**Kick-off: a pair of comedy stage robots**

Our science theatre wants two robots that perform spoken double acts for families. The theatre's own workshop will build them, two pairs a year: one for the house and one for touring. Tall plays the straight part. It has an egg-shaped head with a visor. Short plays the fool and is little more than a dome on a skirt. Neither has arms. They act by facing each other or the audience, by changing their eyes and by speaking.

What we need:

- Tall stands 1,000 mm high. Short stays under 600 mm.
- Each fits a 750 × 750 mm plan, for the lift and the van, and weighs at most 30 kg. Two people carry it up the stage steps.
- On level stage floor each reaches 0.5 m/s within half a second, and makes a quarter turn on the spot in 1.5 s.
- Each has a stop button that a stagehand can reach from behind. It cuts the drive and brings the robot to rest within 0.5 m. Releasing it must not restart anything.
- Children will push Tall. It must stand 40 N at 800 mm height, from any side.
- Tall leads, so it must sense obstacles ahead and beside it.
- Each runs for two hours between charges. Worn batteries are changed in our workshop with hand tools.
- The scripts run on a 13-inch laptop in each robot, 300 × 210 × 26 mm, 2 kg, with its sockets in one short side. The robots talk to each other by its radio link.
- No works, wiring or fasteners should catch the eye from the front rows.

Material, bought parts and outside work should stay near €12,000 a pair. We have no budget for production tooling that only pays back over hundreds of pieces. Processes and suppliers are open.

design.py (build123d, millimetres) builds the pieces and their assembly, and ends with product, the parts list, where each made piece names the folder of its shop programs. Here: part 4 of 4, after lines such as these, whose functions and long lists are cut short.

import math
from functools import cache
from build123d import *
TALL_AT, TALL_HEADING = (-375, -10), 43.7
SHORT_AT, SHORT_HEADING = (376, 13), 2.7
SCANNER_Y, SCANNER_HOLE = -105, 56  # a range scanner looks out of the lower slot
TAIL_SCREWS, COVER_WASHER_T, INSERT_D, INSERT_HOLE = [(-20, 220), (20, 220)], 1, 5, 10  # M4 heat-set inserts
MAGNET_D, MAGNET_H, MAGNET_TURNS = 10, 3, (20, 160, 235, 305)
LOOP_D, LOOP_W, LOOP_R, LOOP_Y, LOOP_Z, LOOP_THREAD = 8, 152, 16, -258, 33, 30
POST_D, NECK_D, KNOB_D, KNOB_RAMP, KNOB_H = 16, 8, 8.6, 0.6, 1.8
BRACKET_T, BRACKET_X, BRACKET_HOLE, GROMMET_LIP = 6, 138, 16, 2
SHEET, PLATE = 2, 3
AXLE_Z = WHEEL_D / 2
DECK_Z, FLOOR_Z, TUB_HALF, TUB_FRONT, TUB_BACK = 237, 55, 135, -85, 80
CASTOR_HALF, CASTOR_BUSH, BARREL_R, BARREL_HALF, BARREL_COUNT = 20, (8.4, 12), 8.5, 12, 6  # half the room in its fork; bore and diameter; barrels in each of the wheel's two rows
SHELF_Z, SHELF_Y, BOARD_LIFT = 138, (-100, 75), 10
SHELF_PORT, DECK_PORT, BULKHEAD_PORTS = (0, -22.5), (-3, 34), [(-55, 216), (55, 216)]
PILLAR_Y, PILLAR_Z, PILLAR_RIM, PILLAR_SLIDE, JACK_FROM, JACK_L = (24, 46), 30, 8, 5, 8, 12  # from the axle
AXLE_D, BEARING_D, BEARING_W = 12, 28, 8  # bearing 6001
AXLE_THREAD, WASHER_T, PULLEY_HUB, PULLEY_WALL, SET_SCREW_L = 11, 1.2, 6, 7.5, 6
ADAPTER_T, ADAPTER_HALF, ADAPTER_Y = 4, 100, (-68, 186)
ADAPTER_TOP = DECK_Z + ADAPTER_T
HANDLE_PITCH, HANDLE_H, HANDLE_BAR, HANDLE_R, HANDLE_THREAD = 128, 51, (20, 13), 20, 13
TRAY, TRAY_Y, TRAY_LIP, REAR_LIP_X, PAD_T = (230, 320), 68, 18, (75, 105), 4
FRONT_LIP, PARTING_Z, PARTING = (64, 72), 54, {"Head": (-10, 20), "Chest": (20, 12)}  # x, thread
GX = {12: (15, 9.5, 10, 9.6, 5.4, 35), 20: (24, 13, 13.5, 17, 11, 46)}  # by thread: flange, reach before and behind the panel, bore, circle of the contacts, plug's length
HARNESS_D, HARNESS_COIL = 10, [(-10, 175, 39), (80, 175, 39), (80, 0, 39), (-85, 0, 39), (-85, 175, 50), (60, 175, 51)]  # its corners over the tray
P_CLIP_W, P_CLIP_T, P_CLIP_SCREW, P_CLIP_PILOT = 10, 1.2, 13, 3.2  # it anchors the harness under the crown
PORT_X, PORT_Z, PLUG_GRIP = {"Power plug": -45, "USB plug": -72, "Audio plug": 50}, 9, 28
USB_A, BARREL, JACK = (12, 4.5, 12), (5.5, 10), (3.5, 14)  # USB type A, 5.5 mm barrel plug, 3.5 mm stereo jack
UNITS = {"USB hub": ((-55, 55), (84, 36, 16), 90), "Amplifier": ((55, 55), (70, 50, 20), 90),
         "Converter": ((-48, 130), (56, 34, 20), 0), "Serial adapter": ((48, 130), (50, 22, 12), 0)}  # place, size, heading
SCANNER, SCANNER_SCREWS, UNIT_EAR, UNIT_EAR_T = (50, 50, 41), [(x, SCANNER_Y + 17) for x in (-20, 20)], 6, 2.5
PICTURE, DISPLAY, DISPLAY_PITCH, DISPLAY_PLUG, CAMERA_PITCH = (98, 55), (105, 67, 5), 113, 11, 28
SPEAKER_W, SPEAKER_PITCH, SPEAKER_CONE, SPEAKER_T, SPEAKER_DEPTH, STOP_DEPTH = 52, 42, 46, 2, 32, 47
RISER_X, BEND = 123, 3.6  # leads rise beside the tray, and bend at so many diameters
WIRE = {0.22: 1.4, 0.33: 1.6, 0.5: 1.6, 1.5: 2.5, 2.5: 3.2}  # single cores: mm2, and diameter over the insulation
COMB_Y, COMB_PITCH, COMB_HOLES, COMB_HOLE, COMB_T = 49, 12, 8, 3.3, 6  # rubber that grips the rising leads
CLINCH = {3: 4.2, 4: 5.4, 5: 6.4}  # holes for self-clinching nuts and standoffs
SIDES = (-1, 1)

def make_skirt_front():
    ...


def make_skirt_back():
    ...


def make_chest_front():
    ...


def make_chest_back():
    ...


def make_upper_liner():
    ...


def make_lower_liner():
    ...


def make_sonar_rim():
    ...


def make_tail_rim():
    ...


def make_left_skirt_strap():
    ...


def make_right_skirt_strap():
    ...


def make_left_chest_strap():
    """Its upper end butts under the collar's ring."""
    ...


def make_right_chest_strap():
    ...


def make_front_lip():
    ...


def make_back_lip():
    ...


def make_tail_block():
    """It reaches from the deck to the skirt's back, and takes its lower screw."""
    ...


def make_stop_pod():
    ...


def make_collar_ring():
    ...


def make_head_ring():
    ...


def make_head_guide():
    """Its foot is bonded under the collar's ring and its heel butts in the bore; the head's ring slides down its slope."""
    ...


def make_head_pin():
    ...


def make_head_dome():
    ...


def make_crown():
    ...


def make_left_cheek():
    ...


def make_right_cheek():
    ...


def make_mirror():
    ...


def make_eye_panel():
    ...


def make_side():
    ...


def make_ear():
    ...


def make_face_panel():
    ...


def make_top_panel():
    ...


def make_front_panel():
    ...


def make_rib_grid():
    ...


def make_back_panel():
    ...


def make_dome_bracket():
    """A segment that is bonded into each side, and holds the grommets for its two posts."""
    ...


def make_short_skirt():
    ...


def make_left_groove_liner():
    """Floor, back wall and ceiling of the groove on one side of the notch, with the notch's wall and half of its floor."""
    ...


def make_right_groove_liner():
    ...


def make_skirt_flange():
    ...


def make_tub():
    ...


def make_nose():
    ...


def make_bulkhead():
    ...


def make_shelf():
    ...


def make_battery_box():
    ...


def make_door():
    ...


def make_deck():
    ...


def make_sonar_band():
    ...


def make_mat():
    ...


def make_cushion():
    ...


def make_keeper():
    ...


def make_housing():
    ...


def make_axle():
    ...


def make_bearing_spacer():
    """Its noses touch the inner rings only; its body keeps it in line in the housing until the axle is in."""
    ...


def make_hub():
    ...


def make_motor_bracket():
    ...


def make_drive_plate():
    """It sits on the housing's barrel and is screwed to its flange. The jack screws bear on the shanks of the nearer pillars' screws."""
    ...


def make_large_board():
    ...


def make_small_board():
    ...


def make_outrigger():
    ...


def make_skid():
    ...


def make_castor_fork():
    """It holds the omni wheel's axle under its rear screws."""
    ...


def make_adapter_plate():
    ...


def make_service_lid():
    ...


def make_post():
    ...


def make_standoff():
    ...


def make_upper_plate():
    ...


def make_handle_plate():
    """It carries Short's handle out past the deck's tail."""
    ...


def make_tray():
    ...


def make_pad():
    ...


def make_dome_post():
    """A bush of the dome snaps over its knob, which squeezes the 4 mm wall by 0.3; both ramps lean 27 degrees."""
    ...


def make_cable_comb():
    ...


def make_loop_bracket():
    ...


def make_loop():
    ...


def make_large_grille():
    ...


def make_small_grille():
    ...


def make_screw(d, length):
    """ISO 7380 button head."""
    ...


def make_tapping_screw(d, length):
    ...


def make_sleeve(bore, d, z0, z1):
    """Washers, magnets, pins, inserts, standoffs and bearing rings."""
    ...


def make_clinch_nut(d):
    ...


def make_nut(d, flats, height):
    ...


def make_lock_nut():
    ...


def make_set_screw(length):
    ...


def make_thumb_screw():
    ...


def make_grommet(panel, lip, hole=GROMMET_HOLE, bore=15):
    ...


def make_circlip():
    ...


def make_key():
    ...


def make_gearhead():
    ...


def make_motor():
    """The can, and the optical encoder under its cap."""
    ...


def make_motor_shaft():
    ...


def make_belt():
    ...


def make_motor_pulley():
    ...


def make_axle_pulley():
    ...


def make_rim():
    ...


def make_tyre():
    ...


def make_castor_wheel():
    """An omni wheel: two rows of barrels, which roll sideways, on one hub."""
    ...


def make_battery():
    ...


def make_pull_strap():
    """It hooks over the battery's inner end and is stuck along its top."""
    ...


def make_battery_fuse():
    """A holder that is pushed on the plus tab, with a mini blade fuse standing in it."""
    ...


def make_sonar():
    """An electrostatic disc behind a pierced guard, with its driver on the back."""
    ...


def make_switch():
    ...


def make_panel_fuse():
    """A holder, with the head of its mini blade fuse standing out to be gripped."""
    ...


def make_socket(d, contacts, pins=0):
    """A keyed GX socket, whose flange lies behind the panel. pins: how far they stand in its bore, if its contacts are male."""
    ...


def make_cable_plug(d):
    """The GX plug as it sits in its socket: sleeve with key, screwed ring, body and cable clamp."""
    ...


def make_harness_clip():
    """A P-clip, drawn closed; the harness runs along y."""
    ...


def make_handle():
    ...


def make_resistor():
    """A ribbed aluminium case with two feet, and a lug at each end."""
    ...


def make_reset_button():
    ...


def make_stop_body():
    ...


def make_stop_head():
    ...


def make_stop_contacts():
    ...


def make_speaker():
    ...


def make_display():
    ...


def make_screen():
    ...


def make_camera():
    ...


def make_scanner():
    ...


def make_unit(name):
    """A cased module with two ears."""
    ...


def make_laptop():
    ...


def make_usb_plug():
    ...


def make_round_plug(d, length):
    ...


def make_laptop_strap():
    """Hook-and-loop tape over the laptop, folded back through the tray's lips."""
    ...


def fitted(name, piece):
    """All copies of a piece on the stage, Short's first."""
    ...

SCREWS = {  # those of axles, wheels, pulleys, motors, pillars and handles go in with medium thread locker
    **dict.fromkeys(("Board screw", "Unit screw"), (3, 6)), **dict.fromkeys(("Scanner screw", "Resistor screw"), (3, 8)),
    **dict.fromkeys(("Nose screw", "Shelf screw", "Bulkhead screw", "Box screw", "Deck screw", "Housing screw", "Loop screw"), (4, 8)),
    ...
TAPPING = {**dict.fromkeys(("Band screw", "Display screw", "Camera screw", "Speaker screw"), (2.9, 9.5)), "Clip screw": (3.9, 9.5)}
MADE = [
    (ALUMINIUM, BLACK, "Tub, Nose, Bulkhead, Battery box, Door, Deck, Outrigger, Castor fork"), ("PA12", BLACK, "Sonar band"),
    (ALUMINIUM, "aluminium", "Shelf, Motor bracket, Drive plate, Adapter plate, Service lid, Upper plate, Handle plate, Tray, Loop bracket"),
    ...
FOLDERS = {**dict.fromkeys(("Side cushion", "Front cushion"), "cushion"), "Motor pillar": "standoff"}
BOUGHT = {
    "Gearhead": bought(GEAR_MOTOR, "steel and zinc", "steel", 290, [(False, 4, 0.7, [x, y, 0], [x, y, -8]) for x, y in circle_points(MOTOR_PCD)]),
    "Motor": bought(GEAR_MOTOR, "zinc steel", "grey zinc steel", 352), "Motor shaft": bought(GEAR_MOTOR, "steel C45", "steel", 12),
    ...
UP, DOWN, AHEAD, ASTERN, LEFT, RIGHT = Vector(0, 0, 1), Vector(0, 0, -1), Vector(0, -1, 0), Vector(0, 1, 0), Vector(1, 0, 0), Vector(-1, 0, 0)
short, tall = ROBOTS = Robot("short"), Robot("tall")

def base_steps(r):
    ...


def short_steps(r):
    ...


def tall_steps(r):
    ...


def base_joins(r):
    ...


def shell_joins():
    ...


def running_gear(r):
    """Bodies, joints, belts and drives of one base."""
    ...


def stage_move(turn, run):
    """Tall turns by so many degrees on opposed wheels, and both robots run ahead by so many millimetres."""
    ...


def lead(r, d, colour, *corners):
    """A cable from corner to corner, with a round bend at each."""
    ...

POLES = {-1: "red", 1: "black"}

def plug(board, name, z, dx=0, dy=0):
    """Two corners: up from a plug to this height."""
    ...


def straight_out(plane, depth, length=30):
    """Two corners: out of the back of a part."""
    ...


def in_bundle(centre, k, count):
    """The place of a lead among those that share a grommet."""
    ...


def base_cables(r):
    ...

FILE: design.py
def frame_cables(r):
    """From the boards to the modules, and from these to the laptop and the parting sockets."""

    def unit(name, u, v, z=10):
        """Two corners: out of a module's side, at u along it, to v beyond it."""
        (x, y), (_, width, _), heading = UNITS[name]
        place = Location((x, y, ADAPTER_TOP + z), (0, 0, heading))
        return [(place * Pos(u, math.copysign(width / 2, v) + past)).position for past in (0, v)]

    def up_through_deck(board, name, k, z, dx=0):
        (x, y), under = in_bundle(DECK_PORT, k, 7), 222 - 3 * k
        return [*plug(board, name, under, dx), (x, y, under), (x, y, ADAPTER_TOP + z)]

    def tooth(k):
        return COMB_Y + (k - (COMB_HOLES - 1) / 2) * COMB_PITCH

    def riser(name, k, z, dy=0):
        """Out of hub or amplifier to the side, and up through that hole of the comb."""
        (x, y), (_, width, _), _ = UNITS[name]
        start, turn = unit(name, tooth(k) - y + dy, math.copysign(RISER_X - abs(x) - width / 2, -x), 9)
        return [start, turn, (turn.X, turn.Y, z)]

    def round_front(corners, tail, turn):
        """On along the tray's side, and round its front into a plug or socket."""
        x, _, z = corners[-1]
        return [*corners, (x, turn.Y, z), turn, tail]

    def into_laptop(corners, name, ahead):
        return round_front(corners, *((r.fitted[name][0] * Pos(0, 0, PLUG_GRIP + past)).position for past in (0, ahead)))

    def contact(name, side, up):
        """Two corners: out of the solder cup that lies so far above a socket's axis, on its right (side -1) or left."""
        depth, _, circle = GX[PARTING[name][1]][2:5]
        return straight_out(Plane(r.fitted[f"{name} socket"][0] * Pos(-side * math.sqrt(circle**2 / 4 - up**2), up)), depth, 20)

    tray = r.fitted["Tray"][0].position.Z
    lip, parting = tray + TRAY_LIP + 6, tray + PARTING_Z
    start, turn = unit("Converter", -14, -12, 17)
    cables = [lead(r, 4, "orange", *up_through_deck("Power board", "USB hub", 4, 16), unit("USB hub", -23, -1, 12)[0]),
              lead(r, 4, "red", *up_through_deck("Power board", "Amplifier", 0, 16), unit("Amplifier", -21, 1, 14)[0]),
              lead(r, 3, "grey", *up_through_deck("Control board", "Serial adapter", 1, 14), (12, 100, ADAPTER_TOP + 9), *unit("Serial adapter", -10, -19, 8)[::-1]),
              lead(r, 3, "black", *unit("Serial adapter", -15, 13, 6), (0, 154, ADAPTER_TOP + 7), (0, 85, ADAPTER_TOP + 7), unit("USB hub", 30, -1, 7)[0]),
              lead(r, 3.5, "black", *into_laptop([start, turn, (-80, 80, turn.Z + 4), (-RISER_X, tooth(0), turn.Z + 4), (-RISER_X, tooth(0), lip)], "Power plug", 20)),
              lead(r, 3.5, "black", *into_laptop(riser("USB hub", 1, lip + 5), "USB plug", 14)), lead(r, 3.5, "black", *into_laptop(riser("Amplifier", 2, lip), "Audio plug", 14))]
    for pole, colour in POLES.items():
        cables += [lead(r, WIRE[1.5], colour, *up_through_deck("Power board", "Converter", 2 + (pole > 0), 14, 2 * pole), *unit("Converter", 22 - 2 * pole, -18, 14)[::-1])]
        name, up = ("Chest", 1.5 - 0.9 * pole) if r is tall else ("Head", 3.6 - 0.9 * pole)
        run = [*up_through_deck("Power board", "Stop", 5 + (pole > 0), 25, 1.25 * pole), *((RISER_X, tooth(7) - 0.9 * pole, z) for z in (ADAPTER_TOP + 25, parting + up))]
        cables += [lead(r, WIRE[0.33], "yellow", *round_front(run, *contact(name, 1, up)))]
        for k in range(2):
            up = 3.6 * k - 4.5 + 0.9 * pole
            cables += [lead(r, WIRE[0.5], colour, *round_front(riser("Amplifier", k + 3, parting + up, 0.9 * pole), *contact("Head", 1, up)))]
    for k in range(len(r.copies("Display, Camera"))):
        up = 3.6 * (k - 1)
        cables += [lead(r, 3.5, "black", *round_front(riser("USB hub", k + 2, parting + up), *contact("Head", -1, up)))]
    if r is tall:
        back, (x, y), (length, _, _) = SCANNER_Y + SCANNER[1] / 2, *UNITS["USB hub"][:2]
        cables += [lead(r, 3, "black", *((0, back + past, DECK_Z + 22) for past in (0, 20)), *((x - 12, y - length / 2 - past, ADAPTER_TOP + 10) for past in (30, 0)))]
    return cables


def cover_cables(r):
    """The harness lies coiled on the laptop, rises to its clip, and branches behind it."""

    def out_of_plug(name, dx=0):
        return [(r.fitted[f"{name} plug"][0] * Pos(dx, 0, GX[PARTING[name][1]][5] + past)).position for past in (0, 60)]

    def branch(dx, dz):
        return [(clip * Pos(dx, past, P_CLIP_T + HARNESS_D / 2 + dz)).position for past in (P_CLIP_W, 35)]

    def terminal(place, dx, depth, length=25):
        return straight_out(Plane(place * Pos(dx, 0)), depth, length)[::-1]

    tray, clip, stop = (r.fitted[name][0] for name in ("Tray", "Harness clip", "Stop contacts"))
    coil, rise = [(tray * Pos(corner)).position for corner in HARNESS_COIL], (clip * Pos(0, -55, P_CLIP_T + HARNESS_D / 2)).position
    cables = [lead(r, HARNESS_D, "black", *out_of_plug("Head"), *coil, rise, branch(0, 0)[0])]
    cables += [lead(r, 3.5, "black", *branch(1.8 * s, -2), *terminal(eye, 0, DISPLAY_PLUG, 40)) for s, eye in zip(SIDES, r.fitted["Display"])]
    cables += [lead(r, 3.5, "black", *branch(0, 1.2), *terminal(camera, 0, 6, 40)) for camera in r.fitted.get("Camera", [])]
    for pole, colour in POLES.items():
        cables += [lead(r, WIRE[0.5], colour, *branch(math.copysign(3.2, speaker.position.X), 1.5 + 0.9 * pole), *terminal(speaker, 6 * pole, SPEAKER_DEPTH)) for speaker in r.fitted["Speaker"]]
        start = out_of_plug("Chest", 0.9 * pole) if r is tall else branch(0.9 * pole, 2)
        cables += [lead(r, WIRE[0.5], "yellow", *start, *terminal(stop, 12 * pole, STOP_DEPTH, 15))]
    return cables


if __name__ == "__main__":
    assembly = Compound(children=[
        *fitted("Tub", make_tub()),  # Tub
        *fitted("Nose", make_nose()),  # Nose
        *fitted("Bulkhead", make_bulkhead()),  # Bulkhead
        *fitted("Shelf", make_shelf()),  # Shelf
        *fitted("Battery box", make_battery_box()),  # Battery box
        *fitted("Door", make_door()),  # Door
        *fitted("Deck", make_deck()),  # Deck
        *fitted("Sonar band", make_sonar_band()),  # Sonar band
        *fitted("Mat", make_mat()),  # Mat
        *fitted("Keeper", make_keeper()),  # Keeper
        *fitted("Housing", make_housing()),  # Housing
        *fitted("Bearing spacer", make_bearing_spacer()),  # Bearing spacer
        *fitted("Axle", make_axle()),  # Axle
        *fitted("Hub", make_hub()),  # Hub
        *fitted("Motor bracket", make_motor_bracket()),  # Motor bracket
        *fitted("Drive plate", make_drive_plate()),  # Drive plate
        *fitted("Motor pillar", make_standoff()),  # Motor pillar
        *fitted("Adapter plate", make_adapter_plate()),  # Adapter plate
        *fitted("Service lid", make_service_lid()),  # Service lid
        *fitted("Tray", make_tray()),  # Tray
        *fitted("Pad", make_pad()),  # Pad
        *fitted("Cable comb", make_cable_comb()),  # Cable comb
        *fitted("Standoff", make_standoff()),  # Standoff
        *fitted("Dome post", make_dome_post()),  # Dome post
        *fitted("Loop bracket", make_loop_bracket()),  # Loop bracket
        *fitted("Loop", make_loop()),  # Loop
        *fitted("Handle plate", make_handle_plate()),  # Handle plate
        *fitted("Short skirt", make_short_skirt()),  # Short skirt
        *fitted("Left groove liner", make_left_groove_liner()),  # Left groove liner
        *fitted("Right groove liner", make_right_groove_liner()),  # Right groove liner
        *fitted("Skirt flange", make_skirt_flange()),  # Skirt flange
        *fitted("Side", make_side()),  # Side
        *fitted("Ear", make_ear()),  # Ear
        *fitted("Dome bracket", make_dome_bracket()),  # Dome bracket
        *fitted("Face panel", make_face_panel()),  # Face panel
        *fitted("Top panel", make_top_panel()),  # Top panel
        *fitted("Front panel", make_front_panel()),  # Front panel
        *fitted("Rib grid", make_rib_grid()),  # Rib grid
        *fitted("Back panel", make_back_panel()),  # Back panel
        *fitted("Post", make_post()),  # Post
        *fitted("Upper plate", make_upper_plate()),  # Upper plate
        *fitted("Outrigger", make_outrigger()),  # Outrigger
        *fitted("Skid", make_skid()),  # Skid
        *fitted("Skirt front", make_skirt_front()),  # Skirt front
        *fitted("Skirt back", make_skirt_back()),  # Skirt back
        *fitted("Upper liner", make_upper_liner()),  # Upper liner
        *fitted("Lower liner", make_lower_liner()),  # Lower liner
        *fitted("Sonar rim", make_sonar_rim()),  # Sonar rim
        *fitted("Tail rim", make_tail_rim()),  # Tail rim
        *fitted("Left skirt strap", make_left_skirt_strap()),  # Left skirt strap
        *fitted("Right skirt strap", make_right_skirt_strap()),  # Right skirt strap
        *fitted("Front lip", make_front_lip()),  # Front lip
        *fitted("Back lip", make_back_lip()),  # Back lip
        *fitted("Tail block", make_tail_block()),  # Tail block
        *fitted("Chest front", make_chest_front()),  # Chest front
        *fitted("Chest back", make_chest_back()),  # Chest back
        *fitted("Left chest strap", make_left_chest_strap()),  # Left chest strap
        *fitted("Right chest strap", make_right_chest_strap()),  # Right chest strap
        *fitted("Stop pod", make_stop_pod()),  # Stop pod
        *fitted("Collar ring", make_collar_ring()),  # Collar ring
        *fitted("Head ring", make_head_ring()),  # Head ring
        *fitted("Head guide", make_head_guide()),  # Head guide
        *fitted("Head pin", make_head_pin()),  # Head pin
        *fitted("Head dome", make_head_dome()),  # Head dome
        *fitted("Crown", make_crown()),  # Crown
        *fitted("Left cheek", make_left_cheek()),  # Left cheek
        *fitted("Right cheek", make_right_cheek()),  # Right cheek
        *fitted("Large grille", make_large_grille()),  # Large grille
        *fitted("Small grille", make_small_grille()),  # Small grille
        *fitted("Mirror", make_mirror()),  # Mirror
        *fitted("Eye panel", make_eye_panel()),  # Eye panel
        *fitted("Side cushion", make_cushion()),  # Side cushion
        *fitted("Front cushion", make_cushion()),  # Front cushion
        *fitted("Power board", make_large_board()),  # Power board
        *fitted("Motor board", make_large_board()),  # Motor board
        *fitted("Control board", make_small_board()),  # Control board
        *fitted("Sonar board", make_small_board()),  # Sonar board
        *fitted("Gearhead", make_gearhead()),  # Gearhead
        *fitted("Motor", make_motor()),  # Motor
        *fitted("Motor shaft", make_motor_shaft()),  # Motor shaft
        *fitted("Motor pulley", make_motor_pulley()),  # Motor pulley
        *fitted("Axle pulley", make_axle_pulley()),  # Axle pulley
        *fitted("Belt", make_belt()),  # Belt
        *fitted("Circlip", make_circlip()),  # Circlip
        *fitted("Rim", make_rim()),  # Rim
        *fitted("Tyre", make_tyre()),  # Tyre
        *fitted("Castor bush", make_sleeve(*CASTOR_BUSH, 0, 2 * CASTOR_HALF)),  # Castor bush
        *fitted("Castor fork", make_castor_fork()),  # Castor fork
        *fitted("Castor wheel", make_castor_wheel()),  # Castor wheel
        *fitted("Battery", make_battery()),  # Battery
        *fitted("Pull strap", make_pull_strap()),  # Pull strap
        *fitted("Battery fuse", make_battery_fuse()),  # Battery fuse
        *fitted("Sonar", make_sonar()),  # Sonar
        *fitted("Stop head", make_stop_head()),  # Stop head
        *fitted("Stop contacts", make_stop_contacts()),  # Stop contacts
        *fitted("Speaker", make_speaker()),  # Speaker
        *fitted("Display", make_display()),  # Display
        *fitted("Screen", make_screen()),  # Screen
        *fitted("Camera", make_camera()),  # Camera
        *fitted("Scanner", make_scanner()),  # Scanner
        *fitted("Laptop", make_laptop()),  # Laptop
        *fitted("USB plug", make_usb_plug()),  # USB plug
        *fitted("Power plug", make_round_plug(*BARREL)),  # Power plug
        *fitted("Audio plug", make_round_plug(*JACK)),  # Audio plug
        *fitted("Laptop strap", make_laptop_strap()),  # Laptop strap
        *fitted("Thumb screw", make_thumb_screw()),  # Thumb screw
        *fitted("Lid screw", make_thumb_screw()),  # Lid screw
        *fitted("Main switch", make_switch()),  # Main switch
        *fitted("Motor fuse", make_panel_fuse()),  # Motor fuse
        *fitted("Auxiliary fuse", make_panel_fuse()),  # Auxiliary fuse
        *fitted("Braking resistor", make_resistor()),  # Braking resistor
        *fitted("Handle", make_handle()),  # Handle
        *fitted("Head socket", make_socket(20, 15)),  # Head socket
        *fitted("Head socket nut", make_nut(20, 23, 2)),  # Head socket nut
        *fitted("Head plug", make_cable_plug(20)),  # Head plug
        *fitted("Chest socket", make_socket(12, 3)),  # Chest socket
        *fitted("Chest socket nut", make_nut(12, 14, 2)),  # Chest socket nut
        *fitted("Chest plug", make_cable_plug(12)),  # Chest plug
        *fitted("Harness clip", make_harness_clip()),  # Harness clip
        *fitted("Charging socket", make_socket(12, 2, 6.5)),  # Charging socket
        *fitted("Socket nut", make_nut(12, 14, 2)),  # Socket nut
        *fitted("Reset button", make_reset_button()),  # Reset button
        *fitted("Reset nut", make_nut(12, 14, 3)),  # Reset nut
        *fitted("Stop button", make_stop_body()),  # Stop button
        *fitted("Stop nut", make_sleeve(22, 29, 0, 6)),  # Stop nut
        *fitted("USB hub", make_unit("USB hub")),  # USB hub
        *fitted("Amplifier", make_unit("Amplifier")),  # Amplifier
        *fitted("Converter", make_unit("Converter")),  # Converter
        *fitted("Serial adapter", make_unit("Serial adapter")),  # Serial adapter
        *fitted("Outer ring", make_sleeve(17.3, BEARING_D, 0, BEARING_W)),  # Outer ring
        *fitted("Inner ring", make_sleeve(AXLE_D, 17.1, 0, BEARING_W)),  # Inner ring
        *fitted("Pulley key", make_key()),  # Pulley key
        *fitted("Hub key", make_key()),  # Hub key
        *fitted("Axle set screw", make_set_screw(SET_SCREW_L)),  # Axle set screw
        *fitted("Motor set screw", make_set_screw(SET_SCREW_L)),  # Motor set screw
        *fitted("Jack screw", make_set_screw(JACK_L)),  # Jack screw
        *fitted("Cover washer", make_sleeve(4, 12, 0, COVER_WASHER_T)),  # Cover washer
        *fitted("Axle washer", make_sleeve(5.3, 20, 0, WASHER_T)),  # Axle washer
        *fitted("Shelf grommet", make_grommet(SHEET, 2.5)),  # Shelf grommet
        *fitted("Bulkhead grommet", make_grommet(SHEET, 2.5)),  # Bulkhead grommet
        *fitted("Deck grommet", make_grommet(ADAPTER_T, 0.5)),  # Deck grommet
        *fitted("Dome grommet", make_grommet(BRACKET_T, 0.5, BRACKET_HOLE, NECK_D)),  # Dome grommet
        *fitted("Board standoff", make_sleeve(3, CLINCH[3], 0, BOARD_LIFT)),  # Board standoff
        *fitted("Collar magnet", make_sleeve(0, MAGNET_D, 0, MAGNET_H)),  # Collar magnet
        *fitted("Head magnet", make_sleeve(0, MAGNET_D, 0, MAGNET_H)),  # Head magnet
        *fitted("Lip insert", make_sleeve(4, INSERT_D, -8, 0)),  # Lip insert
        *fitted("Cover insert", make_sleeve(4, INSERT_D, -8, 0)),  # Cover insert
        *fitted("Tub nut", make_clinch_nut(4)),  # Tub nut
        *fitted("Nose nut", make_clinch_nut(4)),  # Nose nut
        *fitted("Shelf nut", make_clinch_nut(4)),  # Shelf nut
        *fitted("Bulkhead nut", make_clinch_nut(4)),  # Bulkhead nut
        *fitted("Box nut", make_clinch_nut(4)),  # Box nut
        *fitted("Door nut", make_clinch_nut(4)),  # Door nut
        *fitted("Deck nut", make_clinch_nut(4)),  # Deck nut
        *fitted("Plate nut", make_clinch_nut(4)),  # Plate nut
        *fitted("Adapter nut", make_clinch_nut(5)),  # Adapter nut
        *fitted("Resistor nut", make_clinch_nut(3)),  # Resistor nut
        *fitted("Loop nut", make_nut(8, 13, 6.8)),  # Loop nut
        *fitted("Castor nut", make_lock_nut()),  # Castor nut
        *fitted("Castor axle nut", make_lock_nut()),  # Castor axle nut
        *fitted("Loop lock nut", make_lock_nut()),  # Loop lock nut
        *fitted("Board screw", make_screw(*SCREWS["Board screw"])),  # Board screw
        *fitted("Unit screw", make_screw(*SCREWS["Unit screw"])),  # Unit screw
        *fitted("Scanner screw", make_screw(*SCREWS["Scanner screw"])),  # Scanner screw
        *fitted("Nose screw", make_screw(*SCREWS["Nose screw"])),  # Nose screw
        *fitted("Shelf screw", make_screw(*SCREWS["Shelf screw"])),  # Shelf screw
        *fitted("Bulkhead screw", make_screw(*SCREWS["Bulkhead screw"])),  # Bulkhead screw
        *fitted("Box screw", make_screw(*SCREWS["Box screw"])),  # Box screw
        *fitted("Deck screw", make_screw(*SCREWS["Deck screw"])),  # Deck screw
        *fitted("Housing screw", make_screw(*SCREWS["Housing screw"])),  # Housing screw
        *fitted("Loop screw", make_screw(*SCREWS["Loop screw"])),  # Loop screw
        *fitted("Floor screw", make_screw(*SCREWS["Floor screw"])),  # Floor screw
        *fitted("Motor screw", make_screw(*SCREWS["Motor screw"])),  # Motor screw
        *fitted("Lip screw", make_screw(*SCREWS["Lip screw"])),  # Lip screw
        *fitted("Skirt screw", make_screw(*SCREWS["Skirt screw"])),  # Skirt screw
        *fitted("Tail screw", make_screw(*SCREWS["Tail screw"])),  # Tail screw
        *fitted("Cover screw", make_screw(*SCREWS["Cover screw"])),  # Cover screw
        *fitted("Chest screw", make_screw(*SCREWS["Chest screw"])),  # Chest screw
        *fitted("Post screw", make_screw(*SCREWS["Post screw"])),  # Post screw
        *fitted("Adapter screw", make_screw(*SCREWS["Adapter screw"])),  # Adapter screw
        *fitted("Axle screw", make_screw(*SCREWS["Axle screw"])),  # Axle screw
        *fitted("Frame screw", make_screw(*SCREWS["Frame screw"])),  # Frame screw
        *fitted("Tray screw", make_screw(*SCREWS["Tray screw"])),  # Tray screw
        *fitted("Wheel screw", make_screw(*SCREWS["Wheel screw"])),  # Wheel screw
        *fitted("Plate screw", make_screw(*SCREWS["Plate screw"])),  # Plate screw
        *fitted("Castor screw", make_screw(*SCREWS["Castor screw"])),  # Castor screw
        *fitted("Castor axle", make_screw(*SCREWS["Castor axle"])),  # Castor axle
        *fitted("Outrigger screw", make_screw(*SCREWS["Outrigger screw"])),  # Outrigger screw
        *fitted("Skid screw", make_screw(*SCREWS["Skid screw"])),  # Skid screw

        *fitted("Drive screw", make_screw(*SCREWS["Drive screw"])),  # Drive screw
        *fitted("Bracket screw", make_screw(*SCREWS["Bracket screw"])),  # Bracket screw
        *fitted("Pillar screw", make_screw(*SCREWS["Pillar screw"])),  # Pillar screw
        *fitted("Resistor screw", make_screw(*SCREWS["Resistor screw"])),  # Resistor screw
        *fitted("Handle screw", make_screw(*SCREWS["Handle screw"])),  # Handle screw
        *fitted("Handle plate screw", make_screw(*SCREWS["Handle plate screw"])),  # Handle plate screw
        *fitted("Band screw", make_tapping_screw(*TAPPING["Band screw"])),  # Band screw
        *fitted("Display screw", make_tapping_screw(*TAPPING["Display screw"])),  # Display screw
        *fitted("Camera screw", make_tapping_screw(*TAPPING["Camera screw"])),  # Camera screw
        *fitted("Speaker screw", make_tapping_screw(*TAPPING["Speaker screw"])),  # Speaker screw
        *fitted("Clip screw", make_tapping_screw(*TAPPING["Clip screw"])),  # Clip screw
    ])

    gear = [running_gear(r) for r in ROBOTS]
    moving = {name: copies for bodies, *_ in gear for name, copies in bodies.items()}
    turning = {copy for copies in moving.values() for copy in copies}
    to_audience, to_partner = round(SHORT_HEADING - TALL_HEADING), 25
    product = {
        "name": "Pair of comedy stage robots",
        "yearly": 2,
        "pieces": {**{name: {"folder": FOLDERS.get(name, name.lower().replace(" ", "_")), "material": material, "finish": finish} for material, finish, names in MADE for name in names.split(", ")}, **BOUGHT},
        "bodies": {**{r.name: [copy for copy in r.copies(", ".join(r.fitted)) if copy not in turning] for r in ROBOTS}, **moving},
        "joins": [*base_joins(short), *base_joins(tall), *shell_joins()],
        "joints": [{"name": "tall turn", "type": "hinge", "on": "short", "moves": "tall", "at": tall.point((0, 0, AXLE_Z)), "axis": [0, 0, 1]},
                   *[joint for _, joints, _, _ in gear for joint in joints]],
        "couples": [couple for _, _, couples, _ in gear for couple in couples],
        "drives": [drive for *_, drives in gear for drive in drives],
        "rolls": {"along": short.way(AHEAD), "wheels": [["short left wheel", "Tyre-1"], ["short right wheel", "Tyre-2"], ["short castor wheel", "Castor wheel-1"]]},
        "cables": [cable for r in ROBOTS for cable in (*base_cables(r), *frame_cables(r), *cover_cables(r))],
        "order": [*base_steps(short), *short_steps(short), *base_steps(tall), *tall_steps(tall)],
        "show": [{"move": stage_move(to_audience, 0), "seconds": 1},
                 {"move": stage_move(to_audience, 350), "seconds": 1.5},
                 {"light": True, "seconds": 0.5},
                 {"move": stage_move(to_partner, 350), "seconds": 1.2},
                 {"move": stage_move(to_audience, 350), "seconds": 1.2},
                 {"move": stage_move(to_audience, 0), "seconds": 1.5}],
        "spec": {"size": [None, None, 1000], "grams": 49000, "volts": 12,
                 "loads": [{"on": "Loop-1", "newtons": 110, "way": [0, 0, 1], "at": short.point((0, LOOP_Y, LOOP_Z))},  # their shares when a robot is carried
                           *[{"on": copy, "newtons": 150, "way": [0, 0, 1], "at": r.point((place * Pos(0, 0, HANDLE_H - HANDLE_BAR[1])).position)}
                             for r in ROBOTS for copy, place in r.places("Handle")]]},
    }
